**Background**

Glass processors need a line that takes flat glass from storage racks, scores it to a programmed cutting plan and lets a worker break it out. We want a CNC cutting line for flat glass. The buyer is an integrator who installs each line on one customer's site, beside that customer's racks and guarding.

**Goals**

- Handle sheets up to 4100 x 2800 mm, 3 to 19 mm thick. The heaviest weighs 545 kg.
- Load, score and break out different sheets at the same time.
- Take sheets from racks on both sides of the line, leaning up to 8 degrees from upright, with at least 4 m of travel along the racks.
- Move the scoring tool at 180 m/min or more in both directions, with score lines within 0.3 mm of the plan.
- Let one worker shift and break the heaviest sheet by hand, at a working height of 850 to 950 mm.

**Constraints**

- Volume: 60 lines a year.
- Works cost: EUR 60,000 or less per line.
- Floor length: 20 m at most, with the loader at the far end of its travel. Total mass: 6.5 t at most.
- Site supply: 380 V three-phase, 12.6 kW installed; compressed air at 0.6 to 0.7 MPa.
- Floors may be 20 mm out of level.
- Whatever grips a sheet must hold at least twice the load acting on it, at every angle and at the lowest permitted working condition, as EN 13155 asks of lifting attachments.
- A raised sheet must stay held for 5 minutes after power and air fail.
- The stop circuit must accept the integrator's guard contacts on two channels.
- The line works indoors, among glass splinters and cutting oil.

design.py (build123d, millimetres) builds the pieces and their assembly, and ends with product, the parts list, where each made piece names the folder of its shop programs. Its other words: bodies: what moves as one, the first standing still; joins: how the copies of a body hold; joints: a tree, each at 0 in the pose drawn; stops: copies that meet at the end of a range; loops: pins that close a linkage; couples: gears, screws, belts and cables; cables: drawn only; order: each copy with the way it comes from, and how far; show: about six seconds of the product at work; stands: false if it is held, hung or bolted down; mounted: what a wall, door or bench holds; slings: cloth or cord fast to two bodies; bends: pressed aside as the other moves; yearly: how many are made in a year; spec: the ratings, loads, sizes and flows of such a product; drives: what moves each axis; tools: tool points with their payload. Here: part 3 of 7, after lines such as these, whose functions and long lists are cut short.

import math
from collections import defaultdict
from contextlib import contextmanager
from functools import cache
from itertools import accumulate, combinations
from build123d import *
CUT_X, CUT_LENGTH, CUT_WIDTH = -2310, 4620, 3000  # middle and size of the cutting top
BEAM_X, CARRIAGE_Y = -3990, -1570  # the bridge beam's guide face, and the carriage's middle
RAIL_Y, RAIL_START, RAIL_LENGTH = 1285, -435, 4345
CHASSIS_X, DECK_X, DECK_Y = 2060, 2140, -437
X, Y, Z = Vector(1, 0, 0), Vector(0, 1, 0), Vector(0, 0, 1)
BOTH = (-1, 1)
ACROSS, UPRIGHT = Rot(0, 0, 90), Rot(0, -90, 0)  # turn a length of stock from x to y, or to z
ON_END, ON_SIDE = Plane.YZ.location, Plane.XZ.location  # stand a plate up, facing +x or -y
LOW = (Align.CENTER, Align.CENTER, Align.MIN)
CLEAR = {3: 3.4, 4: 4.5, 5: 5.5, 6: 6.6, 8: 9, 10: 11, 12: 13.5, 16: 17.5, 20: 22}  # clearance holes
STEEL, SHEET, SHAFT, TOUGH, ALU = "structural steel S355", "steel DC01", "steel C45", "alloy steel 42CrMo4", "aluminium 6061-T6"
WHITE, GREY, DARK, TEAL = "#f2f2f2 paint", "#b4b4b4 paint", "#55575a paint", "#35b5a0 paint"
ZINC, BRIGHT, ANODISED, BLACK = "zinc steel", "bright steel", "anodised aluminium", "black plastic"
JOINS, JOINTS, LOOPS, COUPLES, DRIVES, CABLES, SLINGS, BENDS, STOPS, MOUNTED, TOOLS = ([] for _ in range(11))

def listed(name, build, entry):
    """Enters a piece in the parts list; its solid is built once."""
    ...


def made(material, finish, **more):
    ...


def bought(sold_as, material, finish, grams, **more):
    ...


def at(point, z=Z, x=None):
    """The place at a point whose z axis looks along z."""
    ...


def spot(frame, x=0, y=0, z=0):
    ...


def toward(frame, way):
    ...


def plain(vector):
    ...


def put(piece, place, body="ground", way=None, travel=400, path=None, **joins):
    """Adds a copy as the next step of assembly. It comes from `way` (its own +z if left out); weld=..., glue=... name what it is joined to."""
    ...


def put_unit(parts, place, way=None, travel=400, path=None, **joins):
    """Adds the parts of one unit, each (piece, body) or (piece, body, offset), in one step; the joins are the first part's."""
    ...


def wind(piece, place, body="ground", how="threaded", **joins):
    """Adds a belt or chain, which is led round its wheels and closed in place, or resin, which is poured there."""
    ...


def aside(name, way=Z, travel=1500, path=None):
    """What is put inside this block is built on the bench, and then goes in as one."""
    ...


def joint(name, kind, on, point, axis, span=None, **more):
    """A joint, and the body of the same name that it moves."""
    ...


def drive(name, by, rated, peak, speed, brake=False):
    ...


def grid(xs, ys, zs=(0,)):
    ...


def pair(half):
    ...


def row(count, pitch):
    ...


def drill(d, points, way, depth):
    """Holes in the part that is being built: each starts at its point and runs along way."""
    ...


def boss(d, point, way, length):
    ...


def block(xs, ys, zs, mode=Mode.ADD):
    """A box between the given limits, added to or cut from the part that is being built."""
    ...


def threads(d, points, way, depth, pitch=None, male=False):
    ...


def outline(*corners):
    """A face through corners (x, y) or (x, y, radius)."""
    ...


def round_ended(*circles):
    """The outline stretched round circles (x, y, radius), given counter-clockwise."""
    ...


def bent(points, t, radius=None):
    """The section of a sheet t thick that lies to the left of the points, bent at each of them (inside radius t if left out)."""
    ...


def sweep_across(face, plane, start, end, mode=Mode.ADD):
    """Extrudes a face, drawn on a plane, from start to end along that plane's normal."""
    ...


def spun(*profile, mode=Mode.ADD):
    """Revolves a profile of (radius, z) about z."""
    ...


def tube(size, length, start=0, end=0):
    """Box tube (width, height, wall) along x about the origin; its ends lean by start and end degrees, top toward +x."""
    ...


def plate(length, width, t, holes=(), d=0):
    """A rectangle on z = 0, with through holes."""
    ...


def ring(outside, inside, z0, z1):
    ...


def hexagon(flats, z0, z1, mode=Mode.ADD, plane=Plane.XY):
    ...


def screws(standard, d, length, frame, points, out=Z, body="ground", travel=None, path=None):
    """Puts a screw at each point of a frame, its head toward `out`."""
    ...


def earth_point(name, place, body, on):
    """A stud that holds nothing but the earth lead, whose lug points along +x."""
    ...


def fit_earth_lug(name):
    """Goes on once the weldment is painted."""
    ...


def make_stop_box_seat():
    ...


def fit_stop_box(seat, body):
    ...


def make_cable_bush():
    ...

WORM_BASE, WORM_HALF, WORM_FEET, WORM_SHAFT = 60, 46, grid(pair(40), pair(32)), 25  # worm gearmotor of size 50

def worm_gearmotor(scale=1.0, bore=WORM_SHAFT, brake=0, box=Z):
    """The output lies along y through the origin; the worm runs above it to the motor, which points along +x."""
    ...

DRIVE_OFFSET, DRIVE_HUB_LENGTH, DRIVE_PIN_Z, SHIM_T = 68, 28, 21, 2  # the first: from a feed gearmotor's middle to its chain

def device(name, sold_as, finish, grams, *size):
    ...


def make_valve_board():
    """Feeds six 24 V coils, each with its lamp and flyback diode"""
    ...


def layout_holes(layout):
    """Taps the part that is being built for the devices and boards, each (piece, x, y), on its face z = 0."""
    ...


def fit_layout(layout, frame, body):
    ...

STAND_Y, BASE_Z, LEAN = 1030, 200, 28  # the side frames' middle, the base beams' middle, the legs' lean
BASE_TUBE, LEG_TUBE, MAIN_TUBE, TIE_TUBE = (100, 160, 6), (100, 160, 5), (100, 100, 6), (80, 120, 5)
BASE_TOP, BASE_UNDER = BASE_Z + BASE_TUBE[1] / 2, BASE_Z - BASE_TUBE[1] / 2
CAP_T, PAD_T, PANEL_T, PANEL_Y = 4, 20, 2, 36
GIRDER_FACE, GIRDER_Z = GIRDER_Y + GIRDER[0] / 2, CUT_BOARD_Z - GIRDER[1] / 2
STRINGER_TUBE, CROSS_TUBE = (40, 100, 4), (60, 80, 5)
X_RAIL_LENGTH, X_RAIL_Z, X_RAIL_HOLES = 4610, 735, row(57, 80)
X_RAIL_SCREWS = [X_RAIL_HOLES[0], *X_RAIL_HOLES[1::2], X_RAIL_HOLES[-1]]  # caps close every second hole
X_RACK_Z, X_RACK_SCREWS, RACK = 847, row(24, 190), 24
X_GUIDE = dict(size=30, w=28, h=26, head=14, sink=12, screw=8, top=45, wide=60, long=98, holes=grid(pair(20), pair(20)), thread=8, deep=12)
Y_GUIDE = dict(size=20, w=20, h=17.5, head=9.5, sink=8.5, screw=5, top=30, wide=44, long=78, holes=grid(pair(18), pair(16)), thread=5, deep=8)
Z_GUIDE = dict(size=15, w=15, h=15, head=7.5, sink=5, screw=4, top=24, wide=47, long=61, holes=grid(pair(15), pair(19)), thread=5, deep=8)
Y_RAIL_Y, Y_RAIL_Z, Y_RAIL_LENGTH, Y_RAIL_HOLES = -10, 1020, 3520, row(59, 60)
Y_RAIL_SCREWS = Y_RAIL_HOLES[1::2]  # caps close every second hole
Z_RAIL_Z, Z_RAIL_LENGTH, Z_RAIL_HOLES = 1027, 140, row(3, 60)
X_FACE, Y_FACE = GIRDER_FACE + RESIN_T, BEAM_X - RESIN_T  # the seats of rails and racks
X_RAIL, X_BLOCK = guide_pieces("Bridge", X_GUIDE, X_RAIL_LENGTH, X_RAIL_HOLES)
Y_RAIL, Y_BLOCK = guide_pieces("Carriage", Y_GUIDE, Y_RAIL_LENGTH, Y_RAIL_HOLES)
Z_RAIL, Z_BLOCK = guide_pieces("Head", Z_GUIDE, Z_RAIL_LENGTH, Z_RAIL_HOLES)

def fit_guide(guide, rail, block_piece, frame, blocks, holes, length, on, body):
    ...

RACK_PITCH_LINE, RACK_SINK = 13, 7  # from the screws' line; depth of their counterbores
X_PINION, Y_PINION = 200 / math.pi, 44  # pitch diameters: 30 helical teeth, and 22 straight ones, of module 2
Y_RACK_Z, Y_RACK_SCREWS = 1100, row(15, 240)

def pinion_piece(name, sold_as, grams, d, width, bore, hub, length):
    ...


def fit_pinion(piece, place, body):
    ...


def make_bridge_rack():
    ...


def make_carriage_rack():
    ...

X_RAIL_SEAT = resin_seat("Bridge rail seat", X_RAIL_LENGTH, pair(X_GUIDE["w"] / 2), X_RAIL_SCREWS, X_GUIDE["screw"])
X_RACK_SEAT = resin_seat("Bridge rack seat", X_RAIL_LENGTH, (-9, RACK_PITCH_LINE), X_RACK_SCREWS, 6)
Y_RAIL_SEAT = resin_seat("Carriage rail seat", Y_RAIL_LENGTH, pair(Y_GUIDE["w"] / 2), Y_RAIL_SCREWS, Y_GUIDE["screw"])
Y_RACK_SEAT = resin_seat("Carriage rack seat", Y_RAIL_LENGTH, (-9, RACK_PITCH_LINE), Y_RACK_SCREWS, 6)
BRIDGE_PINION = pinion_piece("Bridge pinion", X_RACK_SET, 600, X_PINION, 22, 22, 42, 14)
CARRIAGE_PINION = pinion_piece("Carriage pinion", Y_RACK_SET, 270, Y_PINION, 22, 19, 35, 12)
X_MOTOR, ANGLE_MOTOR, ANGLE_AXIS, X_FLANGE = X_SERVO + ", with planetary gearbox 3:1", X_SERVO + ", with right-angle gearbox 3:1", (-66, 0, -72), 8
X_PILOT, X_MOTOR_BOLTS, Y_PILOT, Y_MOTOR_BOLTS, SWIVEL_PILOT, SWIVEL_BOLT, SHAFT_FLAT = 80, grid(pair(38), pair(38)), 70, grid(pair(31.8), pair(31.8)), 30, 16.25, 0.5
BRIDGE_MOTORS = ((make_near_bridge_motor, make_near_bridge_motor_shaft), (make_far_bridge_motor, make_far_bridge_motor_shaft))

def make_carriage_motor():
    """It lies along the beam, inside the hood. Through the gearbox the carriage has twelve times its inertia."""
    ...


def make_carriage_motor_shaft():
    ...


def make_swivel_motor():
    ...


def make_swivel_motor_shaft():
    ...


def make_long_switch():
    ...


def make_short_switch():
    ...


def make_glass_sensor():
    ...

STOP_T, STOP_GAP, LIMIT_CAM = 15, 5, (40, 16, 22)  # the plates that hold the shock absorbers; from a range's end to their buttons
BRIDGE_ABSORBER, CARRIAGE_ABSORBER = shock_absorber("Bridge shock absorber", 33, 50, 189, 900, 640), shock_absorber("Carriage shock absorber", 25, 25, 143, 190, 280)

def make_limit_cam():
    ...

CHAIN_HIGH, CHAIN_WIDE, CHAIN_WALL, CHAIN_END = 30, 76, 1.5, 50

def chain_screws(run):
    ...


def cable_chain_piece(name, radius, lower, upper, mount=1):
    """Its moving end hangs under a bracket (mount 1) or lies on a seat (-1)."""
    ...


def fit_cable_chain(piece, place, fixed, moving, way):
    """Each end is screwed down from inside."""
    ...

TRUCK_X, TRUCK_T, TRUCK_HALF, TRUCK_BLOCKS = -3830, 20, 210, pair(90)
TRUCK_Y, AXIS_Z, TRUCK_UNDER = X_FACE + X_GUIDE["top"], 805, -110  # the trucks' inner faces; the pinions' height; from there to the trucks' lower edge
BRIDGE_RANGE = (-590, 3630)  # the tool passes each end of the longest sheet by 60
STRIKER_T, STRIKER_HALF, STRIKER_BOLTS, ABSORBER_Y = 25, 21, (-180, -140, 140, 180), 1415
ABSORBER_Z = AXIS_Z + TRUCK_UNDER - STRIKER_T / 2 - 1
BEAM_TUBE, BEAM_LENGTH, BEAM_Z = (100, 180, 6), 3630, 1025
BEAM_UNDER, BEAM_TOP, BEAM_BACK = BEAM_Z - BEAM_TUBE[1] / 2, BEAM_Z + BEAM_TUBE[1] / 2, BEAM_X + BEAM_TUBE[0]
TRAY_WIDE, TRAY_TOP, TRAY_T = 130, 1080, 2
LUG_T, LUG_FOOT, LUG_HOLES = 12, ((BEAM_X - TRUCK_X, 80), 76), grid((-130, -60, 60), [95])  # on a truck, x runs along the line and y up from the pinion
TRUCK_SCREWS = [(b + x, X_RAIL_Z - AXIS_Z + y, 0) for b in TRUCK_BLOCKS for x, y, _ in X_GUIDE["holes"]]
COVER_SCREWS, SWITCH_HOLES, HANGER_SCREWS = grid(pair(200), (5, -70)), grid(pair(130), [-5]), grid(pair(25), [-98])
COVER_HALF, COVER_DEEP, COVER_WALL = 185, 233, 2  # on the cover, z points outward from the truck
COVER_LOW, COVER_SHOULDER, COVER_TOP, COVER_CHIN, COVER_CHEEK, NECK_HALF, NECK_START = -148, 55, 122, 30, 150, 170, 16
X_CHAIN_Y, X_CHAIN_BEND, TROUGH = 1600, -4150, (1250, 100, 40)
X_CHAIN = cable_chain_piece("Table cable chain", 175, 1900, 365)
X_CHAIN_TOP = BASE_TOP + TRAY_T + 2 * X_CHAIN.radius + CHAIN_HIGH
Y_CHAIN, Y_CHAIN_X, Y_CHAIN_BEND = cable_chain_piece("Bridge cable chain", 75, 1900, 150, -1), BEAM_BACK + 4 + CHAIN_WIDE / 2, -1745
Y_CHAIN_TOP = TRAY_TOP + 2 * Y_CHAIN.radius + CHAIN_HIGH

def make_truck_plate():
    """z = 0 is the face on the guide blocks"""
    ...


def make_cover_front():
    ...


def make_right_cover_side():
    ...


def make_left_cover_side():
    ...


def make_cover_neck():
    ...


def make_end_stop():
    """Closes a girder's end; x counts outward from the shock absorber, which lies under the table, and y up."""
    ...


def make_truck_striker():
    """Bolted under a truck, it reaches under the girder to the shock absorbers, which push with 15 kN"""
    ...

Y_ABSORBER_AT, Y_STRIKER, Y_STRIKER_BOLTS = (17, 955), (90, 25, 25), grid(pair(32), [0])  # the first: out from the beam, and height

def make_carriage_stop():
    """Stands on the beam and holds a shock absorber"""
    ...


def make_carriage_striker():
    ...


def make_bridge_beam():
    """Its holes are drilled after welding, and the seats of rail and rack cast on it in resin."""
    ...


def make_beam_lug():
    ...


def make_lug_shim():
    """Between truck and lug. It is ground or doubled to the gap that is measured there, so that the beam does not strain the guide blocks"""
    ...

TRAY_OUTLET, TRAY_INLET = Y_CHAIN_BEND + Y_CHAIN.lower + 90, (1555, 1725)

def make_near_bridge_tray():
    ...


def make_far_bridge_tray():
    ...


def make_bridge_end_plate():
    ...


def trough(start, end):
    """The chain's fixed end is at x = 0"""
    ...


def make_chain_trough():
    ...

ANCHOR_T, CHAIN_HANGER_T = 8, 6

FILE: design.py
@made(STEEL, GREY)
def make_chain_anchor():
    """Welded under a trough or tray, it takes the screws of the chain's fixed end"""
    with BuildPart() as part:
        block((-CHAIN_END, 0), pair(40), (-ANCHOR_T, 0))
        drill(5, chain_screws(0), -Z, ANCHOR_T)
    return part.part


@made(STEEL, GREY)
def make_trough_arm():
    return tube(STRINGER_TUBE, X_CHAIN_Y + TROUGH[1] / 2 - STAND_Y)


@made(STEEL, ZINC)
def make_chain_hanger():
    """Drawn in the frame of the far truck"""
    low, t = X_CHAIN_TOP - AXIS_Z, CHAIN_HANGER_T
    with BuildPart() as part:
        sweep_across(bent([(low, X_CHAIN_Y - TRUCK_Y + 40), (low, TRUCK_T), (-88, TRUCK_T)], t, 10), Plane.YZ, -40, 40)
        drill(CLEAR[5], [(x, y, TRUCK_T) for x, y, _ in HANGER_SCREWS], Z, t)
        drill(5, [(TRUCK_X - X_CHAIN_BEND - x, low, X_CHAIN_Y - TRUCK_Y + v) for x, v, _ in chain_screws(X_CHAIN.upper)], Y, t)
    return part.part


# ---- Carriage: on its plate, x runs toward the viewer, y up and z away from the beam
PLATE_T, PLATE_HALF, PLATE_ZS, CARRIAGE_BLOCKS = 12, 130, (940, 1200), pair(60)
CARRIAGE_RANGE, CARRIAGE_SWITCHES = (-30, 3130), grid(pair(110), [985])
Y_MOTOR_AT = (85, Y_RACK_Z + RACK_PITCH_LINE + Y_PINION / 2 + 0.2, 0)
CARRIAGE_SCREWS = [(b + x, Y_RAIL_Z + y, 0) for b in CARRIAGE_BLOCKS for x, y, _ in Y_GUIDE["holes"]]
CYLINDER_Y, CYLINDER_Z, CYLINDER_SCREWS, HEAD_STROKE = 55, 1097, grid(pair(14), [0], [35]), 30  # the stroke's end is the depth stop: the wheel stays 0.5 over the felt
SHELF_T2, SHELF_SCREWS = 8, pair(40)
PLATE_X = Y_FACE - Y_GUIDE["top"]  # the plate's back
HEAD_X = PLATE_X - PLATE_T - Z_GUIDE["top"] - 30  # the tool's axis, 30 from the head's back
HEAD_ZS, HEAD_FRONT, DECK_T, SWIVEL_Y = (987, 1057), -25, 6, -54.2  # the last suits a belt of 200
HOOD_FRONT, HOOD_REAR, HOOD_HALF, HOOD_TOP, HOOD_RADIUS, HOOD_WALL = -3800, -4185, 140, 1335, 110, 2
HOOD_LINE, HOOD_STEP, WINDOW_ENDS = [(HOOD_FRONT, 1145), (HOOD_FRONT, 1258), (-3832, 1290), (-4020, HOOD_TOP)], -4035, (-4065, 1200)
HOOD_BRACKETS, HOOD_SCREWS, HOOD_FRONT_Z, BRACKET_SCREW, HOOD_SIDE_SCREW = pair(92), pair(15), 1225, -22, -3965
HEAD_SCREWS = [(HEAD_FRONT, y, sum(HEAD_ZS) / 2 + z) for z, y, _ in Z_GUIDE["holes"]]
HEAD_SEAT = 27.98  # 28 N7, for the stem's bearings
DECK_SCREWS, ROD_AT, FINDER_AT = grid([-17], pair(22)), (34, CYLINDER_Y, 0), (2, 52, 0)


@made(ALU, ANODISED)
def make_carriage_plate():
    with BuildPart() as part:
        block(pair(PLATE_HALF), PLATE_ZS, (0, PLATE_T))
        drill(Y_PILOT, [Y_MOTOR_AT], Z, PLATE_T)
        drill(6, [Vector(Y_MOTOR_AT) + p for p in Y_MOTOR_BOLTS], Z, PLATE_T)
        drill(CLEAR[8], [(x, Y_ABSORBER_AT[1], 0) for x, _, _ in Y_STRIKER_BOLTS], Z, PLATE_T)
        drill(CLEAR[5], CARRIAGE_SCREWS, Z, PLATE_T)
        drill(12, CARRIAGE_SWITCHES, Z, PLATE_T)
        drill(4, grid([0], [Z_RAIL_Z + z for z in Z_RAIL_HOLES[::2]]), Z, PLATE_T)
        drill(5, [(x - CYLINDER_Y, CYLINDER_Z + z, 0) for x, _, z in CYLINDER_SCREWS], Z, PLATE_T)
        drill(6, grid(SHELF_SCREWS, [PLATE_ZS[1]], [PLATE_T / 2]), -Y, 16)
    return part.part


@made(ALU, ANODISED)
def make_head_body():
    """The tool's axis is z"""
    with BuildPart() as part:
        block((HEAD_FRONT, 30), pair(30), HEAD_ZS)
        drill(HEAD_SEAT, [(0, 0, HEAD_ZS[0])], Z, HEAD_ZS[1] - HEAD_ZS[0])
        drill(CLEAR[5], HEAD_SCREWS, X, 30 - HEAD_FRONT)
        drill(4, [(x, y, HEAD_ZS[1]) for x, y, _ in DECK_SCREWS], -Z, 12)
    return part.part


@made(ALU, ANODISED)
def make_head_deck():
    """Carries the swivel motor and the edge finder, and takes the cylinder's push"""
    with BuildPart() as part:
        extrude(outline((HEAD_FRONT, SWIVEL_Y - 25, 5), (25, SWIVEL_Y - 25, 5), (25, 36, 5), (45, 36, 5), (45, 68, 5), (HEAD_FRONT, 68, 5)), DECK_T)
        drill(22, [(0, 0, 0)], Z, DECK_T)
        drill(SWIVEL_PILOT, [(0, SWIVEL_Y, 0)], Z, DECK_T)
        drill(3, grid(pair(SWIVEL_BOLT), [SWIVEL_Y + y for y in pair(SWIVEL_BOLT)]), Z, DECK_T)
        drill(CLEAR[4], DECK_SCREWS, Z, DECK_T)
        drill(CLEAR[6], [ROD_AT], Z, DECK_T)
        drill(12, [FINDER_AT], Z, DECK_T)
    return part.part


STEM_FOOT, STEM_TOP, HOLDER_SCREW_Z, WHEEL_Z, SCORING_WHEEL = 936.5, 1084, 946.5, 933.3, 5.6
OIL_BORE, HOLDER_FLAT, DIMPLE, BELT_Z, PULLEY_SCREW_Z = 4.5, 2.2, (4.2, 1.5), HEAD_ZS[1] + 14, 9
CLIMB_D, CLIMB_WIDE = 52, 6  # they meet the edge of glass 19 thick 13 before the stem does, and 8 below their axis
CLIMB_Z = WHEEL_Z + (CLIMB_D - SCORING_WHEEL) / 2 + 0.5  # on the glass they run 0.5 clear


@made(TOUGH, BRIGHT)
def make_tool_stem():
    with BuildPart() as part:
        spun((0, STEM_FOOT), (10.5, STEM_FOOT), (11, STEM_FOOT + 0.5), (11, HEAD_ZS[0] - 3), (8, HEAD_ZS[0] - 3), (8, HEAD_ZS[0]), (6, HEAD_ZS[0]), (6, STEM_TOP - 0.6), (5.4, STEM_TOP), (0, STEM_TOP))
        drill(6, [(0, 0, STEM_FOOT)], Z, 22)  # takes the standard wheel holder's shank
        drill(5, [(0, -11, CLIMB_Z)], Y, 22)
        drill(OIL_BORE, [(0, 0, STEM_TOP)], -Z, STEM_TOP - STEM_FOOT)  # the oil runs down it to the wheel
        drill(4, [(0, 0, HOLDER_SCREW_Z)], -X, 11)
        drill(DIMPLE[0], [(-6, 0, BELT_Z + PULLEY_SCREW_Z)], X, DIMPLE[1])  # the pulley's set screw seats in it
    return part.part


@made(ALU, ANODISED)
def make_bearing_spacer():
    return ring(16, 13, 0, HEAD_ZS[1] - HEAD_ZS[0] - 16)


STEM_BEARING = (listed("Stem bearing outer ring", lambda: ring(28, 17.2, 0, 8), {"bought": "BEARING 6001"}), listed("Stem bearing inner ring", lambda: ring(17.1, 12, 0, 8), {"bought": "BEARING 6001"}))
HOLDER = "glass cutting wheel holder, shank 6 with clocking flat and oil hole, with carbide wheel 5.6 x 1.08, 145 degrees"


@bought(HOLDER, "steel", BRIGHT, 4)
def make_wheel_holder():
    with BuildPart() as part:
        spun((0, -1.5), (3, -1.5), (4, 0), (4, STEM_FOOT - WHEEL_Z), (3, STEM_FOOT - WHEEL_Z), (3, 19), (0, 19))
        block(pair(5), pair(0.57), (-2, 3), Mode.SUBTRACT)
        block((-3, -HOLDER_FLAT), pair(3), [HOLDER_SCREW_Z - WHEEL_Z + z for z in pair(3)], Mode.SUBTRACT)  # square to the wheel: the set screw turns it true, and keeps it from dropping
        drill(1.5, [(0, 0, 3)], Z, 16)
        boss(1.38, (0, -2, 0), Y, 4)
    return part.part


@bought(HOLDER, "carbide", "grey steel", 0.2)
def make_scoring_wheel():
    with BuildPart() as part:
        spun((0.71, -0.54), (2.63, -0.54), (SCORING_WHEEL / 2, 0), (2.63, 0.54), (0.71, 0.54))
    return part.part


def track_roller(name, d, wide, stud, length, pitch, grams, reach):
    """Its stud's collar bears on z = 0 with the thread below, its roller lies above; a side roller in its end stands out to reach."""
    def stud_part():
        with BuildPart() as part:
            spun((0, -length), (stud / 2, -length), (stud / 2, 0), (0.36 * d, 0), (0.36 * d, 0.08 * wide), (0.25 * d, 0.08 * wide), (0.25 * d, 1.08 * wide), (0, 1.08 * wide))
            boss(0.4 * d, (0, -0.1 * d, reach - 0.2 * d), Y, 0.2 * d)
        return part.part
    sold_as = f"combined side and track roller, roller {d} x {wide}, stud M{stud}"
    return (listed(f"{name} stud", stud_part, dict(bought=sold_as, material="bearing steel", finish=BRIGHT, grams=grams[0], threads=threads(stud, [(0, 0, 0)], -Z, length, pitch, True))),
            listed(name, lambda: ring(d, 0.5 * d + 0.05, 0.08 * wide + 0.05, 1.08 * wide), dict(bought=sold_as, material="bearing steel", finish=BRIGHT, grams=grams[1])))


CLIMBER = "POM roller 52 x 6 on a sealed ball bearing, with stud M5"


@bought(CLIMBER, "bearing steel", BRIGHT, 8, threads=threads(5, [(0, 0, 0)], -Z, 6, male=True))
def make_climbing_wheel_stud():
    """Its collar bears on z = 0"""
    with BuildPart() as part:
        spun((0, -6), (2.5, -6), (2.5, 0), (4.5, 0), (4.5, 0.5), (8, 0.5), (8, CLIMB_WIDE + 0.5), (0, CLIMB_WIDE + 0.5))
        hexagon(3, 3, CLIMB_WIDE + 0.5, Mode.SUBTRACT)
    return part.part


@bought(CLIMBER, "POM", "#ececec plastic", 17)
def make_climbing_wheel():
    with BuildPart() as part:
        spun((8.03, 0.5), (CLIMB_D / 2, 0.5, 1.5), (CLIMB_D / 2, CLIMB_WIDE + 0.5, 1.5), (8.03, CLIMB_WIDE + 0.5))
    return part.part


SWIVEL_PULLEYS = (38.2, 19.1)  # 24 and 12 teeth of pitch 5


def timing_pulley(d, bore, hub, collar):
    with BuildPart() as part:
        spun((bore / 2, -collar), (bore / 2 + 2, -collar), (bore / 2 + 2, -5), (d / 2 + 2, -5), (d / 2 + 2, -4), (d / 2, -4), (d / 2, 4), (d / 2 + 2, 4), (d / 2 + 2, 5), (hub / 2, 5), (hub / 2, 13), (bore / 2, 13))
        drill(4, [(0, 0, PULLEY_SCREW_Z)], -X, hub / 2)
    return part.part


@bought("timing pulley T5, 24 teeth, bore 12", "aluminium", ANODISED, 36, threads=threads(4, [(-12, 0, PULLEY_SCREW_Z)], X, 6))
def make_stem_pulley():
    return timing_pulley(SWIVEL_PULLEYS[0], 12, 24, BELT_Z - HEAD_ZS[1])


@bought("timing pulley T5, 12 teeth, bore 8", "aluminium", ANODISED, 11, threads=threads(4, [(-8, 0, PULLEY_SCREW_Z)], X, 4))
def make_motor_pulley():
    return timing_pulley(SWIVEL_PULLEYS[1], 8, 16, 6)


@bought("timing belt T5, 200 long, 7 wide", "rubber", "black rubber", 3, flexible=True)
def make_swivel_belt():
    loop = lambda t: round_ended((0, 0, SWIVEL_PULLEYS[0] / 2 + t), (-SWIVEL_Y, 0, SWIVEL_PULLEYS[1] / 2 + t))
    with BuildPart() as part:
        extrude(loop(1.5) - loop(0), 3.5, both=True)
    return part.part


HEAD_CYLINDER, ROD_OUT = "low-friction compact air cylinder 25 x 30, double acting, 295 N at 6 bar", CYLINDER_Z - HEAD_ZS[1] - DECK_T


@bought(HEAD_CYLINDER, "aluminium", ANODISED, 240)
def make_head_cylinder():
    with BuildPart() as part:
        Box(40, 40, 70, align=LOW)
        fillet(part.edges().filter_by(Axis.Z), 3)
        drill(12.1, [(0, 0, 0)], Z, 62)
        drill(CLEAR[5], [(x, -20, z) for x, _, z in CYLINDER_SCREWS], Y, 40)
    return part.part


@bought(HEAD_CYLINDER, "stainless steel", "chrome", 80, threads=threads(6, [(0, 0, -ROD_OUT)], Z, 14))
def make_head_cylinder_rod():
    with BuildPart() as part:
        boss(12, (0, 0, -ROD_OUT), Z, ROD_OUT + 62)
        drill(6, [(0, 0, -ROD_OUT)], Z, 14)
    return part.part


HOOD_SCREW_Z = PLATE_ZS[1] + SHELF_T2 / 2


@made(SHEET, WHITE)
def make_far_hood_side():
    corners = [HOOD_LINE[0], *[(*corner, 8) for corner in HOOD_LINE[1:]], (HOOD_REAR, HOOD_TOP, HOOD_RADIUS), (HOOD_REAR, PLATE_ZS[0]), (HOOD_STEP, PLATE_ZS[0]), (HOOD_STEP, HOOD_LINE[0][1])]
    with BuildPart() as part:
        extrude(outline(*corners), HOOD_WALL / 2, both=True)
        drill(CLEAR[4], [(HOOD_SIDE_SCREW, HOOD_SCREW_Z, -HOOD_WALL)], Z, 2 * HOOD_WALL)
    return part.part


@made(SHEET, WHITE)
def make_near_hood_side():
    with BuildPart() as part:
        add(make_far_hood_side())
        (left, right), top = [Y_CHAIN_X + x for x in pair(CHAIN_WIDE / 2 + 2)], Y_CHAIN_TOP + 2
        extrude(outline((left, PLATE_ZS[0]), (right, PLATE_ZS[0]), (right, top, 2), (left, top, 2)), HOOD_WALL, both=True, mode=Mode.SUBTRACT)
    return part.part


@made(SHEET, WHITE)
def make_hood_top():
    with BuildPart() as part:
        sweep_across(bent([*HOOD_LINE, (WINDOW_ENDS[0], HOOD_TOP)], HOOD_WALL, 6), Plane.XZ, *pair(HOOD_HALF - HOOD_WALL))
        drill(CLEAR[4], hood_front_screws(), -X, HOOD_WALL)
    return part.part


def hood_front_screws():
    return grid([HOOD_FRONT], [y + v for y in HOOD_BRACKETS for v in HOOD_SCREWS], [HOOD_FRONT_Z])


@made(SHEET, ZINC)
def make_hood_bracket():
    """Stands on the shelf; its face is x = 0"""
    high = HOOD_FRONT_Z - PLATE_ZS[1] - SHELF_T2
    with BuildPart() as part:
        sweep_across(bent([(BRACKET_SCREW - 10, 0), (0, 0), (0, high + 10)], 3), Plane.XZ, -24, 24)
        drill(CLEAR[5], [(BRACKET_SCREW, 0, 0)], Z, 3)
        drill(4, grid([0], HOOD_SCREWS, [high]), -X, 3)
    return part.part


@made(SHEET, WHITE)
def make_hood_back():
    return plate(2 * (HOOD_HALF - HOOD_WALL), WINDOW_ENDS[1] - PLATE_ZS[0], HOOD_WALL)


@made("acrylic", "#3a3a3c plastic")
def make_hood_window():
    with BuildPart() as part:
        sweep_across(bent([(HOOD_REAR, WINDOW_ENDS[1] - 20), (HOOD_REAR, HOOD_TOP), (WINDOW_ENDS[0] + 20, HOOD_TOP)], 2, HOOD_RADIUS), Plane.XZ, -HOOD_HALF, HOOD_HALF)
    return part.part


HEAD_VALVE = device("Head valve", "miniature solenoid valve 5/2, M5, 24 V 2 W", BLACK, 70, 20, 50, 40)
HEAD_REGULATOR = device("Head regulator", "proportional pressure regulator, 0.05 to 5 bar, three wires: 24 V, 0 V and a set point of 0 to 10 V", ANODISED, 260, 50, 50, 62)
OIL_TANK = device("Oil tank", "cutting oil tank 0.2 l with level switch", "clear", 110, 50, 64, 70)
SHELF_LAYOUT = [(OIL_TANK, -3995, -85), (HEAD_REGULATOR, -3940, -90), (HEAD_VALVE, -3900, -90), (HEAD_VALVE, -3895, 90), (make_valve_board, -3968, 90)]
CHAIN_SPACER = Y_CHAIN_TOP - CHAIN_HIGH - HOOD_WALL - PLATE_ZS[1] - SHELF_T2
CHAIN_SEAT_SCREWS = [(Y_CHAIN_X + v, Y_CHAIN_BEND - CARRIAGE_Y + y, 0) for y, v, _ in chain_screws(Y_CHAIN.upper)]


@made(ALU, ANODISED)
def make_carriage_shelf():
    """Lies on the carriage plate and reaches over the beam to the cable chain; its top is z = 0"""
    back, front, half = PLATE_X - PLATE_T, HOOD_FRONT - HOOD_WALL, HOOD_HALF - HOOD_WALL
    with BuildPart() as part:
        block((back, front), pair(half), (-SHELF_T2, 0))
        drill(CLEAR[6], grid([back + PLATE_T / 2], SHELF_SCREWS), -Z, SHELF_T2)
        drill(5, CHAIN_SEAT_SCREWS, -Z, SHELF_T2)
        layout_holes(SHELF_LAYOUT)
        drill(5, grid([front + BRACKET_SCREW], HOOD_BRACKETS), -Z, SHELF_T2)
        for s in BOTH:
            drill(4, [(HOOD_SIDE_SCREW, s * half, -SHELF_T2 / 2)], -Y * s, 10)
    return part.part


@bought(f"steel spacer M5 x {CHAIN_SPACER}, male and female", "steel", ZINC, 8, threads=threads(5, [(0, 0, 0)], -Z, 8, male=True) + threads(5, [(0, 0, CHAIN_SPACER)], -Z, 10))
def make_chain_spacer():
    with BuildPart() as part:
        hexagon(8, 0, CHAIN_SPACER)
        boss(5, (0, 0, 0), -Z, 8)
        drill(5, [(0, 0, CHAIN_SPACER)], -Z, 10)
    return part.part


@made(SHEET, WHITE)
def make_chain_seat():
    """Drawn in the frame of the shelf. It carries the cable chain's moving end, and its skirt closes the hood's slot below it."""
    end, foot = Y_CHAIN_BEND - CARRIAGE_Y + Y_CHAIN.upper, HOOD_LINE[0][1] - PLATE_ZS[1] - SHELF_T2
    top, skirt = CHAIN_SPACER + HOOD_WALL, -HOOD_HALF - 0.5
    with BuildPart() as part:
        sweep_across(bent([(end, top), (skirt, top), (skirt, foot)], HOOD_WALL), Plane.YZ, *[Y_CHAIN_X + x for x in pair(CHAIN_WIDE / 2)])
        drill(CLEAR[5], CHAIN_SEAT_SCREWS, Z, top)
    return part.part


BRIDGE_STOPS = {(s, end): at((CUT_X + end * CUT_LENGTH / 2, s * ABSORBER_Y, ABSORBER_Z), -X * end) for s in BOTH for end in BOTH}  # on the end stops' inner faces
BRIDGE_SWITCHES = [(-1, -1), (-1, 1), (1, 1)]  # side and end: the two at the loader's end check that the bridge is square
BRIDGE_STOP_BOX = at((BEAM_X + 115, BEAM_LENGTH / 2 + 4, 1010), Y, -X)
CAM_LEAD = 8 + LIMIT_CAM[0] / 2  # from a switch at its range's end to its cam's middle


def weld_bridge_stops(girders):
    for (s, end), place in BRIDGE_STOPS.items():
        put(make_end_stop, at(spot(place, 0, 0, -STOP_T / 2), X * s, Y * s), way=X * end, weld=girders[s > 0])
    for s, end in BRIDGE_SWITCHES:
        x, z, _ = SWITCH_HOLES[end > 0]
        put(make_limit_cam, at((TRUCK_X + BRIDGE_RANGE[end > 0] + x + end * CAM_LEAD, s * GIRDER_FACE, AXIS_Z + z), Y * s), weld=girders[s > 0])


def weld_trough(far_base):
    fixed_end = X_CHAIN_BEND + X_CHAIN.lower
    arms = [put(make_trough_arm, Pos(fixed_end - x, (X_CHAIN_Y + TROUGH[1] / 2 + STAND_Y + BASE_TUBE[0]) / 2, BASE_TOP - STRINGER_TUBE[1] / 2) * ACROSS, way=Y, weld=far_base) for x in (200, TROUGH[0] - CHAIN_END / 2, 1800)]
    end = Pos(fixed_end, X_CHAIN_Y, BASE_TOP)
    first = put(make_chain_trough, end, way=Y, weld=arms[:2])
    put(make_chain_trough, end * Pos(-TROUGH[0]), way=Y, weld=[first, *arms[1:]])
    put(make_chain_anchor, end, way=-Z, travel=50, weld=first)


def build_bridge(girders):
    """Gives the beam."""
    bridge = joint("bridge", "slide", "ground", (TRUCK_X, 0, X_RAIL_Z), X, BRIDGE_RANGE)
    trucks = [at((TRUCK_X, s * TRUCK_Y, AXIS_Z), Y * s, -X * s) for s in BOTH]
    racks = []
    for place in BRIDGE_STOPS.values():
        put(BRIDGE_ABSORBER, place, travel=40)
    for s, girder in zip(BOTH, girders):
        face = lambda z, x: at((CUT_X, s * X_FACE, z), Y * s, x)
        wind(X_RAIL_SEAT, face(X_RAIL_Z, X), how="poured", glue=girder)
        wind(X_RACK_SEAT, face(X_RACK_Z + 3, X * s), how="poured", glue=girder)
        fit_guide(X_GUIDE, X_RAIL, X_BLOCK, face(X_RAIL_Z, X), [TRUCK_X - CUT_X + x for x in TRUCK_BLOCKS], X_RAIL_SCREWS, 30, "ground", bridge)
        racks.append(put(make_bridge_rack, face(X_RACK_Z + 3, X * s)))
        screws("ISO4762", 6, 30, face(X_RACK_Z + 3, X), grid(X_RACK_SCREWS, [0], [RACK - RACK_SINK]), travel=45)
    for s, side, truck, rack in zip(BOTH, ("near", "far"), trucks, racks):
        rotor = joint(f"{side} pinion", "hinge", bridge, truck.position, Y)
        with aside(f"{side} truck", Y * s, 400):
            put(make_truck_plate, truck, bridge)
            under = truck * at((0, TRUCK_UNDER, 0), Y, -X)
            put(make_truck_striker, under, bridge, -Z, 100)
            screws("ISO4762", 10, 45, under, grid(STRIKER_BOLTS, [TRUCK_T / 2], [-STRIKER_T]), -Z, bridge)
            if s > 0:
                put(make_chain_hanger, truck, bridge, Y, 100)
                screws("ISO7380", 5, 16, truck * Pos(0, 0, TRUCK_T + CHAIN_HANGER_T), HANGER_SCREWS, Z, bridge)
        screws("ISO10642", 8, 30, truck * Pos(0, 0, TRUCK_T), TRUCK_SCREWS, Z, bridge)
        motor = truck * Pos(0, 0, TRUCK_T) * Rot(0, 180, 0)
        with aside(f"{side} bridge drive", Y * s, 300):
            parts = put_unit(zip(BRIDGE_MOTORS[s > 0], (bridge, rotor)), motor)
            wheel = fit_pinion(BRIDGE_PINION, motor * Pos(0, 0, 41), rotor)
        for x, y, z in X_MOTOR_BOLTS:
            screws("ISO4762", 6, 20, motor * Pos(0, 0, -X_FLANGE), [(x, y, z)], -Z, bridge, path=[Y * s * 150] if s > 0 else [-Y * 33, toward(motor, X) * math.copysign(100, x), -Y * 200])
        if s < 0:
            drive(bridge, parts, 570, 1700, 3333, brake=True)  # both motors together
        COUPLES.append(dict(follows=rotor, drive=bridge, ratio=-360 / (math.pi * X_PINION), between=[wheel, rack], unit=True))
    for s, end in BRIDGE_SWITCHES:
        put(make_long_switch, trucks[s > 0] * Pos(SWITCH_HOLES[s * end < 0]) * Pos(0, 0, TRUCK_T), bridge, travel=60)

    lug_face = TRUCK_Y + TRUCK_T + SHIM_T
    with aside("bridge beam"):
        beam = put(make_bridge_beam, Pos(BEAM_X + BEAM_TUBE[0] / 2, 0, BEAM_Z) * ACROSS, bridge)
        for s in BOTH:
            put(make_beam_lug, Pos(TRUCK_X, s * (lug_face + LUG_T / 2), AXIS_Z) * ON_SIDE, bridge, -Z, weld=beam)
        with aside("far tray", X, 400):
            far = put(make_far_bridge_tray, Pos(BEAM_BACK), bridge, weld=beam)
            put(make_chain_anchor, Pos(Y_CHAIN_X, Y_CHAIN_BEND + Y_CHAIN.lower, TRAY_TOP - TRAY_T) * ACROSS, bridge, path=[-Z * 30, -X * 200], weld=far)
        for s, tray in zip(BOTH, (put(make_near_bridge_tray, Pos(BEAM_BACK), bridge, X, weld=beam), far)):
            end_plate = put(make_bridge_end_plate, Pos(BEAM_X, s * (BEAM_LENGTH / 2 + 2)) * ON_SIDE, bridge, Y * s, weld=[beam, tray])
        put(make_stop_box_seat, BRIDGE_STOP_BOX, bridge, travel=30, weld=end_plate)
        stops = {s: Vector(BEAM_X, CARRIAGE_Y + end + s * (Y_STRIKER[0] / 2 + STOP_GAP + CARRIAGE_ABSORBER.reach), Y_ABSORBER_AT[1]) for s, end in zip(BOTH, CARRIAGE_RANGE)}
        for s, end, (y, z, _) in zip(BOTH, CARRIAGE_RANGE, CARRIAGE_SWITCHES):
            put(make_carriage_stop, at(stops[s] + Y * s * STOP_T / 2, Y, -X), bridge, -X, weld=beam)
            put(make_limit_cam, at((BEAM_X, CARRIAGE_Y + end + y + s * CAM_LEAD, z), -X), bridge, weld=beam)
        earth_point("bridge", at((BEAM_X + BEAM_TUBE[0] / 2, 1700, BEAM_UNDER), -Z), bridge, beam)
        fit_earth_lug("bridge")
        put(make_cable_bush, Pos(Y_CHAIN_X + 5, TRAY_OUTLET, TRAY_TOP), bridge, travel=30, press=far)
        fit_stop_box(BRIDGE_STOP_BOX, bridge)
        for s in BOTH:
            put(CARRIAGE_ABSORBER, at(stops[s] - X * Y_ABSORBER_AT[0], -Y * s), bridge, travel=40)
    for s in BOTH:
        put(make_lug_shim, Pos(TRUCK_X, s * (lug_face - SHIM_T / 2), AXIS_Z) * ON_SIDE, bridge, X)
        screws("ISO4762", 10, 30, Pos(TRUCK_X, s * (lug_face + LUG_T), AXIS_Z), [(x, 0, z) for x, z, _ in LUG_HOLES], Y * s, bridge)

    fit_cable_chain(X_CHAIN, Pos(X_CHAIN_BEND, X_CHAIN_Y, X_CHAIN_TOP - X_CHAIN.radius - CHAIN_HIGH / 2), "ground", bridge, -X)
    cover = trucks[0] * Pos(0, 0, TRUCK_T)
    with aside("motor cover", toward(cover, Z), 400):
        front = put(make_cover_front, cover, bridge)
        for s, piece in zip(BOTH, (make_left_cover_side, make_right_cover_side)):
            wall = put(piece, cover, bridge, toward(cover, X * s), weld=front)
            put(make_cover_neck, cover * Pos(0, 0, (COVER_DEEP + NECK_START) / 2) * Rot(0, 180 * (s < 0), 0), bridge, Z, weld=[front, wall])
    screws("ISO7380", 5, 12, cover * Pos(0, 0, COVER_WALL), COVER_SCREWS, Z, bridge)
    return beam

def build_carriage(beam):
    carriage = joint("carriage", "slide", "bridge", (Y_FACE, CARRIAGE_Y, Y_RAIL_Z), Y, CARRIAGE_RANGE)
    face = lambda z, x: at((Y_FACE, Y_RAIL_Y, z), -X, x)
    wind(Y_RAIL_SEAT, face(Y_RAIL_Z, Y), "bridge", "poured", glue=beam)
    wind(Y_RACK_SEAT, face(Y_RACK_Z, -Y), "bridge", "poured", glue=beam)
    fit_guide(Y_GUIDE, Y_RAIL, Y_BLOCK, face(Y_RAIL_Z, Y), [CARRIAGE_Y - Y_RAIL_Y + y for y in CARRIAGE_BLOCKS], Y_RAIL_SCREWS, 20, "bridge", carriage)
    rack = put(make_carriage_rack, face(Y_RACK_Z, -Y), "bridge")
    screws("ISO4762", 6, 30, face(Y_RACK_Z, Y), grid(Y_RACK_SCREWS, [0], [RACK - RACK_SINK]), Z, "bridge", 45)
    back = at((PLATE_X, CARRIAGE_Y, 0), -X, -Y)
    front = back * Pos(0, 0, PLATE_T)
    with aside("carriage plate", -X, 400):
        put(make_carriage_plate, back, carriage)
        put(make_carriage_striker, back * Pos(0, Y_ABSORBER_AT[1], -Y_STRIKER[2]), carriage, X, 50)
        screws("ISO4762", 8, 30, front * Pos(0, Y_ABSORBER_AT[1]), Y_STRIKER_BOLTS, Z, carriage)
    screws("ISO4762", 5, 18, front, CARRIAGE_SCREWS, Z, carriage)
    for point in CARRIAGE_SWITCHES:
        put(make_short_switch, front * Pos(point), carriage, travel=40)

    head = Pos(HEAD_X, CARRIAGE_Y)
    lift = joint("tool lift", "slide", carriage, spot(head, 0, 0, HEAD_ZS[0]), Z, (-HEAD_STROKE, 0))
    swivel = joint("tool swivel", "hinge", lift, spot(head, 0, 0, HEAD_ZS[0]), Z)
    rotor = joint("swivel rotor", "hinge", lift, spot(head, 0, SWIVEL_Y, HEAD_ZS[1]), Z)
    fit_guide(Z_GUIDE, Z_RAIL, Z_BLOCK, front * Pos(0, Z_RAIL_Z) * ACROSS, [sum(HEAD_ZS) / 2 - Z_RAIL_Z], Z_RAIL_HOLES[::2], 20, carriage, lift)
    cylinder = head * Pos(ROD_AT) * Pos(0, 0, CYLINDER_Z) * ACROSS
    drive(lift, put_unit([(make_head_cylinder, carriage), (make_head_cylinder_rod, lift)], cylinder, -X), 295, 340, 150)
    screws("ISO4762", 5, 50, cylinder * Pos(0, 20), CYLINDER_SCREWS, Y, carriage)
    deck = head * Pos(0, 0, HEAD_ZS[1])
    with aside("cutting head", -X, 300):
        body = put(make_head_body, head, lift)
        rings = put_unit(zip(STEM_BEARING, (lift, swivel)), head * Pos(0, 0, HEAD_ZS[0]), -Z, 30, press=body)
        stem = put(make_tool_stem, head, swivel, -Z, 120, press=rings[1])
        put(make_bearing_spacer, head * Pos(0, 0, HEAD_ZS[0] + 8), swivel, travel=110)
        JOINS.append([put_unit(zip(STEM_BEARING, (lift, swivel)), deck * Pos(0, 0, -8), Z, 50, press=body)[1], stem, "press"])
        put(make_head_deck, deck, lift, travel=60)
        screws("ISO4762", 4, 14, deck * Pos(0, 0, DECK_T), DECK_SCREWS, Z, lift)
        motor = deck * Pos(0, SWIVEL_Y) * Rot(0, 0, 180)
        drive(swivel, put_unit([(make_swivel_motor, lift), (make_swivel_motor_shaft, rotor)], motor, -Z, 120), 0.6, 1.8, 9000)
        screws("ISO4762", 3, 10, motor, grid(pair(SWIVEL_BOLT), pair(SWIVEL_BOLT), [-4]), -Z, lift, 110)
        wheels = []
        for piece, y, seat, screw, on in ((make_motor_pulley, SWIVEL_Y, 4 - SHAFT_FLAT, 4, rotor), (make_stem_pulley, 0, 6 - DIMPLE[1], 8, swivel)):
            wheels.append(put(piece, head * Pos(0, y, BELT_Z), on, travel=40))
            screws("ISO4026", 4, screw, head * Pos(0, y, BELT_Z), [(-seat - screw, 0, PULLEY_SCREW_Z)], -X, on)
        COUPLES.append(dict(follows=rotor, drive=swivel, between=wheels, belt=wind(make_swivel_belt, head * Pos(0, 0, BELT_Z) * Rot(0, 0, -90), lift)))
        put(make_glass_sensor, deck * Pos(FINDER_AT) * Pos(0, 0, DECK_T), lift, travel=40)
        wheel = joint("scoring wheel", "hinge", swivel, spot(head, 0, 0, WHEEL_Z), Y)
        put_unit([(make_wheel_holder, swivel), (make_scoring_wheel, wheel, ON_SIDE)], head * Pos(0, 0, WHEEL_Z), -Z, 30)
        screws("ISO4026", 4, 8, head, [(-HOLDER_FLAT - 8, 0, HOLDER_SCREW_Z)], -X, swivel)
        for s, side in zip(BOTH, ("near", "far")):
            place = head * at((0, s * 11, CLIMB_Z), Y * s)
            put_unit(zip((make_climbing_wheel_stud, make_climbing_wheel), (swivel, joint(f"{side} climbing wheel", "hinge", swivel, place.position, Y))), place, travel=12)
    screws("ISO4762", 5, 60, head, HEAD_SCREWS, -X, lift)
    screws("ISO4762", 6, 16, deck, [ROD_AT], -Z, lift)
    motor = front * Pos(Y_MOTOR_AT) * Rot(0, 180, 0)
    rotor = joint("carriage pinion", "hinge", carriage, motor.position, X)
    with aside("carriage drive", -X, 200):
        parts = put_unit([(make_carriage_motor, carriage), (make_carriage_motor_shaft, rotor)], motor)
        wheel = fit_pinion(CARRIAGE_PINION, motor * Pos(0, 0, 18), rotor)
    screws("ISO4762", 6, 18, motor * Pos(0, 0, -X_FLANGE), Y_MOTOR_BOLTS, -Z, carriage, 160)
    COUPLES.append(dict(follows=rotor, drive=carriage, ratio=-360 / (math.pi * Y_PINION), between=[wheel, rack], unit=True))
    drive(carriage, parts, 205, 620, 3333, brake=True)
    shelf = Pos(0, CARRIAGE_Y, PLATE_ZS[1] + SHELF_T2)
    put(make_carriage_shelf, shelf, carriage)
    screws("ISO4762", 6, 20, shelf, grid([PLATE_X - PLATE_T / 2], SHELF_SCREWS), Z, carriage)
    fit_layout(SHELF_LAYOUT, shelf, carriage)
    for y in HOOD_BRACKETS:
        put(make_hood_bracket, shelf * Pos(HOOD_FRONT - HOOD_WALL, y), carriage, travel=100)
    screws("ISO7380", 5, 10, shelf, grid([HOOD_FRONT - HOOD_WALL + BRACKET_SCREW], HOOD_BRACKETS, [3]), Z, carriage)
    for point in CHAIN_SEAT_SCREWS:
        put(make_chain_spacer, shelf * Pos(point), carriage, travel=30)
    put(make_chain_seat, shelf, carriage, travel=150)
    fit_cable_chain(Y_CHAIN, Pos(Y_CHAIN_X, Y_CHAIN_BEND, (TRAY_TOP + Y_CHAIN_TOP) / 2) * ACROSS, "bridge", carriage, -Y)
    with aside("hood", Z, 400):
        sides = [put(piece, Pos(0, CARRIAGE_Y + s * (HOOD_HALF - HOOD_WALL / 2)) * ON_SIDE, carriage, Y * s) for piece, s in zip((make_near_hood_side, make_far_hood_side), BOTH)]
        hood = [put(make_hood_top, Pos(0, CARRIAGE_Y), carriage, weld=sides), put(make_hood_back, Pos(HOOD_REAR, CARRIAGE_Y, (WINDOW_ENDS[1] + PLATE_ZS[0]) / 2) * ON_END, carriage, -X, weld=sides)]
    screws("ISO7380", 4, 8, Pos(0, CARRIAGE_Y), hood_front_screws(), X, carriage)
    for s in BOTH:
        screws("ISO7380", 4, 10, shelf, [(HOOD_SIDE_SCREW, s * HOOD_HALF, -SHELF_T2 / 2)], Y * s, carriage)
    put(make_hood_window, Pos(0, CARRIAGE_Y), carriage, (Z - X).normalized(), glue=hood)
    TOOLS.append({"on": "Wheel holder-1", "at": plain(spot(head, 0, 0, WHEEL_Z - SCORING_WHEEL / 2)), "payload_kg": 0})


# ================================================================ Loader: track and chassis
# Its arms and chains lie open. The buyer's light curtain encloses it and the cutting table; its contacts go to the safety relays
SOLE, SOLE_XS, CLIP_Y, CLIP_T = (70, 380, 12), row(10, 473), 58, 15
TRAVEL, CHOCK, CHOCK_BUFFER, CHOCK_BUFFER_Z = (-60, 4640), (120, 40, 70), (63, 50), 40  # the last: over the rail
RAIL_TOP, RAIL_FOOT = SOLE[2] + 79, 39.5
WHEEL_D, WHEEL_XS, AXLE, AXLE_HALF, WHEEL_PIN = 180, pair(775), 40, 1428, 54
WHEEL_ZS, WHEEL_FLANGE, WHEEL_BOSS = (-30, 23.5, 38, 70), 12, 64  # outer face, both faces of the flange, end of the hub
AXLE_Z = RAIL_TOP + WHEEL_D / 2
SILL_TUBE, SILL_LENGTH, SILL_Z = (150, 140, 5), 1330, 230
TRACK_TUBE, TRACK_LENGTH, TRACK_X, TRACK_STRIP = (100, 120, 6), 2860, 945, (50, 14)
CHEEK_T, CHEEK_ENDS, CHEEK_ZS = 12, (-130, 120), (-69, 133)  # about the axle
CHASSIS_STRIKER = (SILL_TUBE[0] + 2 * CHEEK_T, 70, 20)
RACK_TUBE, DECK_RACK, DECK_RACK_Y, DECK_RACK_SCREWS = (60, 130, 8), (1600, 30, 30), 200, row(8, 210)
TRAVEL_SCALE, TRAVEL_Y, TRAVEL_PIN = 1.4, 500, 82
TORQUE_EYE, TORQUE_ARM_T, TORQUE_BUSH = (85, 125), 6, (30, 10.2, 20)  # the eye: from the axle, along the line and up
TORQUE_Y = -WORM_HALF * TRAVEL_SCALE - TORQUE_ARM_T / 2  # from the gearmotor's middle to its torque arm's
TRACK_STOP, TRACK_STOP_Y, STOP_BOLT_X, STOP_BUFFER_X = (TRACK_STRIP[0], 25, TRACK_TUBE[1] - 2 * TRACK_STRIP[1]), 1415, -7, 2
FLOOR_CHAIN, FLOOR_CHAIN_Y, FLOOR_CHAIN_BEND = cable_chain_piece("Loader cable chain", 125, 2400, 150), 900, 650
DECK_CHAIN, DECK_CHAIN_AT = cable_chain_piece("Deck cable chain", 110, 740, 300), Vector(1470, -860, 285)
BUFFER_Y, BRACKET_T, HOME_SWITCH, FLAG = 1408, 10, (85, 56, 0), (138, 40, 12)
FLOOR_CHAIN_TOP = ANCHOR_T + TRAY_T + 2 * FLOOR_CHAIN.radius + CHAIN_HIGH
TOW_AT, TOW_T = Vector(CHASSIS_X - TRACK_X, FLOOR_CHAIN_Y, SILL_Z - TRACK_TUBE[1] / 2), 5  # the switch bracket, under the middle of a track tube
TOW_FOOT, TOW_RISE, TOW_TIES = (-150, 110), FLOOR_CHAIN_TOP + TOW_T - TOW_AT.Z, grid((-110, 95), pair(25))


@bought("light rail 15 kg/m, 79 high, cut to 4345", "steel", "#79809a steel", 64000)
def make_floor_rail():
    side = [(RAIL_FOOT, 0), (RAIL_FOOT, 8), (22, 8), (4.5, 15, 6), (4.5, 55, 6), (21.5, 60), (21.5, 79, 7)]
    with BuildPart() as part:
        sweep_across(outline(*side, *[(-c[0], *c[1:]) for c in side[::-1]]), Plane.YZ, 1 - RAIL_LENGTH / 2, RAIL_LENGTH / 2 - 1)
    return part.part


@made(STEEL, "#cfc9c0 steel")
def make_sole_plate():
    with BuildPart() as part:
        add(plate(*SOLE, grid([0], pair(CLIP_Y)), 10))
        drill(18, grid([0], pair(SOLE[1] / 2 - 40)), Z, SOLE[2])  # for M16 anchors
    return part.part


@bought("rail clip for 15 kg/m light rail, hole for M10", "forged steel", "#cfc9c0 steel", 340)
def make_rail_clip():
    """Its toe points along -y."""
    toe = RAIL_FOOT - CLIP_Y
    with BuildPart() as part:
        sweep_across(outline((toe, 0), (30, 0), (30, CLIP_T, 4), (toe - 14, CLIP_T, 4), (toe - 14, 8), (toe, 8)), Plane.YZ, -28, 28)
        drill(CLEAR[10], [(0, 0, 0)], Z, CLIP_T)
    return part.part


@made(STEEL, WHITE)
def make_wheel_chock():
    """Stands on a rail, low enough for the chassis to pass over it, and holds a buffer on its face x = 0"""
    long, wide, high = CHOCK
    with BuildPart() as part:
        sweep_across(outline((0, 0), (long, 0), (long - high, high), (0, high)), Plane.XZ, *pair(wide / 2))
        drill(10, [(0, 0, CHOCK_BUFFER_Z)], X, 28)
    return part.part


@bought("rubber buffer 63 x 50 on a steel plate, stud M10 x 20, 25 kN and 200 J at a stroke of 25", "rubber NR", "black rubber", 270, threads=threads(10, [(0, 0, 0)], -Z, 20, male=True))
def make_chock_buffer():
    d, long = CHOCK_BUFFER
    with BuildPart() as part:
        spun((0, -20), (5, -20), (5, 0), (d / 2, 0), (d / 2, long, 6), (0, long))
    return part.part


@made(STEEL, WHITE)
def make_chassis_striker():
    return plate(*CHASSIS_STRIKER)  # across the ends of two wheel cheeks, it meets a chock's buffer


@made(STEEL, GREY)
def make_trough_foot():
    with BuildPart() as part:
        block((-CHAIN_END, 0), pair(85), (-ANCHOR_T, 0))
        drill(5, chain_screws(0), -Z, ANCHOR_T)
        drill(CLEAR[8], grid([-CHAIN_END / 2], pair(70)), -Z, ANCHOR_T)  # for floor anchors
    return part.part


@made(STEEL, GREY)
def make_home_flag():
    return plate(*FLAG)  # trips the home switch of the travel


@made(STEEL, WHITE)
def make_track_tube():
    return tube(TRACK_TUBE, TRACK_LENGTH)


@made(STEEL, WHITE)
def make_track_cap():
    return plate(TRACK_TUBE[0] - 4, TRACK_TUBE[1] - 4, CAP_T)


@made(STEEL, WHITE)
def make_upper_track():
    return plate(TRACK_LENGTH, *TRACK_STRIP, grid(pair(TRACK_STOP_Y), [-STOP_BOLT_X]), CLEAR[12])


@made(STEEL, WHITE)
def make_lower_track():
    with BuildPart() as part:
        add(make_upper_track())
        drill(8, grid(pair(BUFFER_Y), [-TRACK_STRIP[0] / 2], [TRACK_STRIP[1] / 2]), Y, 20)
    return part.part


@bought("rubber buffer 36 x 60, stud M8 x 14", "rubber NR", "#eeeeee rubber", 90, threads=threads(8, [(0, 0, 0)], -Z, 14, male=True))
def make_track_buffer():
    with BuildPart() as part:
        spun((0, -14), (4, -14), (4, 0), (18, 0), (18, 60, 4), (0, 60))
    return part.part


@made(STEEL, WHITE)
def make_track_stop():
    """Bolted between the strips once the deck is in, it closes the track"""
    with BuildPart() as part:
        Box(*TRACK_STOP)
        drill(10, [(STOP_BUFFER_X, -TRACK_STOP[1] / 2, 0)], Y, TRACK_STOP[1])
        for s in BOTH:
            drill(12, [(STOP_BOLT_X, 0, s * TRACK_STOP[2] / 2)], -Z * s, 24)
    return part.part


@bought("rubber buffer 50 x 30, stud M10 x 20, 7 kN, 30 J", "rubber NR", "black rubber", 115, threads=threads(10, [(0, 0, 0)], -Z, 20, male=True))
def make_stop_buffer():
    """A deck roller meets it end on; two take the loaded deck's 27 J and the drive's 2.5 kN"""
    with BuildPart() as part:
        spun((0, -20), (5, -20), (5, 0), (25, 0), (25, 30, 4), (0, 30))
    return part.part


@made(STEEL, WHITE)
def make_chassis_sill():
    return tube(SILL_TUBE, SILL_LENGTH)


# Flanged bearing units: bore, flange, bolt square, flange thickness, housing height, ring's outside and length
UCF208, UCF212 = (40, 130, 102, 15, 36, 54, 51), (60, 175, 143, 20, 48, 78, 69)


def flange_bolts(unit, z=0):
    return grid(pair(unit[2] / 2), pair(unit[2] / 2), [z])


def flange_housing(unit, bolt):
    _, side, _, foot, high, rim, _ = unit
    with BuildPart() as part:
        Box(side, side, foot, align=LOW)
        fillet(part.edges().filter_by(Axis.Z), 14)
        spun((0, foot), (0.43 * side, foot), (0.38 * side, high, 4), (0.31 * side, high), (0.31 * side, high - 5), (0, high - 5))
        Hole(rim / 2 + 0.05)
        drill(CLEAR[bolt], flange_bolts(unit), Z, foot)
    return part.part


def flange_ring(unit):
    bore, rim, length = unit[0], *unit[5:]
    with BuildPart() as part:
        add(ring(rim, bore, 2, length))
        drill(8, [(0, 0, length - 7)], Y, rim)
    return part.part


def flange_unit(name, kind, unit, bolt, finish, grams):
    sold_as = f"four-bolt flange {kind}, bore {unit[0]}, bolt square {unit[2]}"
    grub = threads(8, [(0, unit[5] / 2, unit[6] - 7)], -Y, (unit[5] - unit[0]) / 2)
    return (listed(name, lambda: flange_housing(unit, bolt), dict(bought=sold_as, material="cast iron", finish=finish, grams=grams[0])),
            listed(f"{name} ring", lambda: flange_ring(unit), dict(bought=sold_as, material="bearing steel 100Cr6", finish=BRIGHT, grams=grams[1], threads=grub)))


AXLE_BEARING = flange_unit("Axle bearing", "bearing of size 208", UCF208, 12, "#3f6240 paint", (1500, 400))
CRANK_BEARING = flange_unit("Crank bearing", "unit with spherical roller bearing 22212, 150 kN static", UCF212, 16, "#e2e2e2 paint", (3600, 1000))


def lock_flange_ring(unit, place, body):
    screws("ISO4026", 8, 10, place, [(0, unit[0] / 2 + 10, unit[6] - 7)], Y, body)


@made(STEEL, WHITE)
def make_wheel_cheek():
    with BuildPart() as part:
        block(CHEEK_ENDS, CHEEK_ZS, pair(CHEEK_T / 2))
        drill(AXLE + 6, [(0, 0, -CHEEK_T)], Z, 2 * CHEEK_T)
        drill(12, flange_bolts(UCF208, -CHEEK_T), Z, 2 * CHEEK_T)
    return part.part


@made(STEEL, WHITE)
def make_wheel_lid():
    return plate(CHEEK_ENDS[1] - CHEEK_ENDS[0], SILL_TUBE[0], CAP_T)


@made(SHAFT, BRIGHT)
def make_rail_wheel():
    """The rail's middle is z = 0; flange and hub lie inboard"""
    (outer, flange, back, end), tread, bore, hub = WHEEL_ZS, WHEEL_D / 2, AXLE / 2, WHEEL_BOSS / 2
    with BuildPart() as part:
        spun((bore + 1, outer), (tread - 2, outer), (tread, outer + 2), (tread, flange), (tread + WHEEL_FLANGE, flange), (tread + WHEEL_FLANGE, back), (hub, back), (hub, end - 1), (hub - 1, end), (bore, end), (bore, outer + 1))
        drill(10, [(-hub, 0, WHEEL_PIN)], X, WHEEL_BOSS)
    return part.part


@made(SHAFT, BRIGHT)
def make_axle():
    with BuildPart() as part:
        Cylinder(AXLE / 2, 2 * AXLE_HALF)
        drill(10, grid([-AXLE], [0], [*pair(RAIL_Y - WHEEL_PIN), TRAVEL_Y + TRAVEL_PIN]), X, 2 * AXLE)
    return part.part


TRAVEL_MOTOR = "worm gear motor, 30:1, 380 V 0.75 kW, 47 rpm, 125 N m, hollow shaft 40, with brake, encoder and rubber-bushed torque arm"


@bought(TRAVEL_MOTOR, "aluminium", "#dcdcdc paint", 23000)
def make_travel_gearmotor():
    return worm_gearmotor(TRAVEL_SCALE, AXLE + 10, 60, Y)


@bought(TRAVEL_MOTOR, "steel", BRIGHT, 1950)
def make_travel_gearmotor_shaft():
    with BuildPart() as part:
        boss(AXLE + 20, (0, -WORM_HALF * TRAVEL_SCALE, 0), Y, WORM_HALF * TRAVEL_SCALE + TRAVEL_PIN + 14)
        drill(AXLE, [(0, -100, 0)], Y, 200)
        drill(10, [(0, TRAVEL_PIN, -AXLE)], Z, 2 * AXLE)
    return part.part


@bought(TRAVEL_MOTOR, "steel", ZINC, 560)
def make_travel_torque_arm():
    """The gearmotor rides on the axle, and only this keeps it from turning"""
    eye = (-TORQUE_EYE[0], -TORQUE_EYE[1])
    with BuildPart() as part:
        extrude(round_ended((0, 0, 58), (*eye, 22)), TORQUE_ARM_T / 2, both=True)
        drill(AXLE + 22, [(0, 0, -TORQUE_ARM_T)], Z, 2 * TORQUE_ARM_T)
        drill(TORQUE_BUSH[0], [(*eye, -TORQUE_ARM_T)], Z, 2 * TORQUE_ARM_T)
    return part.part


@bought(TRAVEL_MOTOR, "steel and rubber NR", "black rubber", 40)
def make_torque_arm_bush():
    return ring(*TORQUE_BUSH[:2], *pair(TORQUE_BUSH[2] / 2))


@made(STEEL, WHITE)
def make_torque_arm_lug():
    """Stands on a track tube; the torque arm's eye is the origin"""
    foot = SILL_Z + TRACK_TUBE[1] / 2 - AXLE_Z - TORQUE_EYE[1]
    with BuildPart() as part:
        extrude(outline((foot, foot, 14), (105, foot), (85, 20), (foot, 20, 14)), CHEEK_T)
        drill(10, [(0, 0, 0)], Z, CHEEK_T)
    return part.part


@made(STEEL, WHITE)
def make_rack_beam():
    holes, half = [DECK_RACK_Y + y for y in DECK_RACK_SCREWS], RACK_TUBE[1] / 2
    with BuildPart() as part:
        add(tube(RACK_TUBE, 2 * RAIL_Y - SILL_TUBE[0]))
        drill(CLEAR[8], grid(holes, [0], [half]), -Z, RACK_TUBE[2])
        drill(14, grid(holes, [0], [-half]), Z, RACK_TUBE[2])  # for screw and key
    return part.part


DECK_RACK_SET, DECK_PINION_D = "rack and pinion set, module 3, 30 x 33, 60 teeth", 180
DECK_PINION = pinion_piece("Approach pinion", DECK_RACK_SET, 6100, DECK_PINION_D, 30, WORM_SHAFT, 49, 20)


@bought(DECK_RACK_SET, "steel C45", "grey steel", 11200, threads=threads(8, grid(DECK_RACK_SCREWS, [0]), Z, 16))
def make_approach_rack():
    """Its teeth lie on top; it is tapped from below."""
    with BuildPart() as part:
        Box(*DECK_RACK, align=LOW)
        drill(8, grid(DECK_RACK_SCREWS, [0]), Z, 16)
    return part.part


@made(STEEL, WHITE)
def make_chain_bracket():
    with BuildPart() as part:
        block((-120, 0), pair(70), (-BRACKET_T, 0))
        drill(5, chain_screws(0), -Z, BRACKET_T)
    return part.part


@made(STEEL, WHITE)
def make_switch_bracket():
    """Holds the home switch, passes under the deck's rollers, and rises at 45 degrees beyond the carrier to tow the cable chain"""
    (knee, heel), chain_end = TOW_FOOT, FLOOR_CHAIN_BEND + FLOOR_CHAIN.upper - TOW_AT.X
    with BuildPart() as part:
        sweep_across(bent([(heel, 0), (knee, 0), (knee - TOW_RISE, TOW_RISE), (chain_end - CHAIN_END, TOW_RISE)], TOW_T, 10), Plane.XZ, *pair(70))
        drill(5, [(x, y, TOW_RISE) for x, y, _ in chain_screws(chain_end)], -Z, TOW_T)
        drill(CLEAR[6], TOW_TIES, -Z, TOW_T)  # for the cable ties
        drill(12, [HOME_SWITCH], -Z, TOW_T)
    return part.part


@made(SHEET, WHITE)
def make_deck_trough():
    fixed_end, half = DECK_CHAIN_AT.Y + DECK_CHAIN.lower, RAIL_Y - SILL_TUBE[0] / 2
    return trough(-half - fixed_end, -fixed_end)
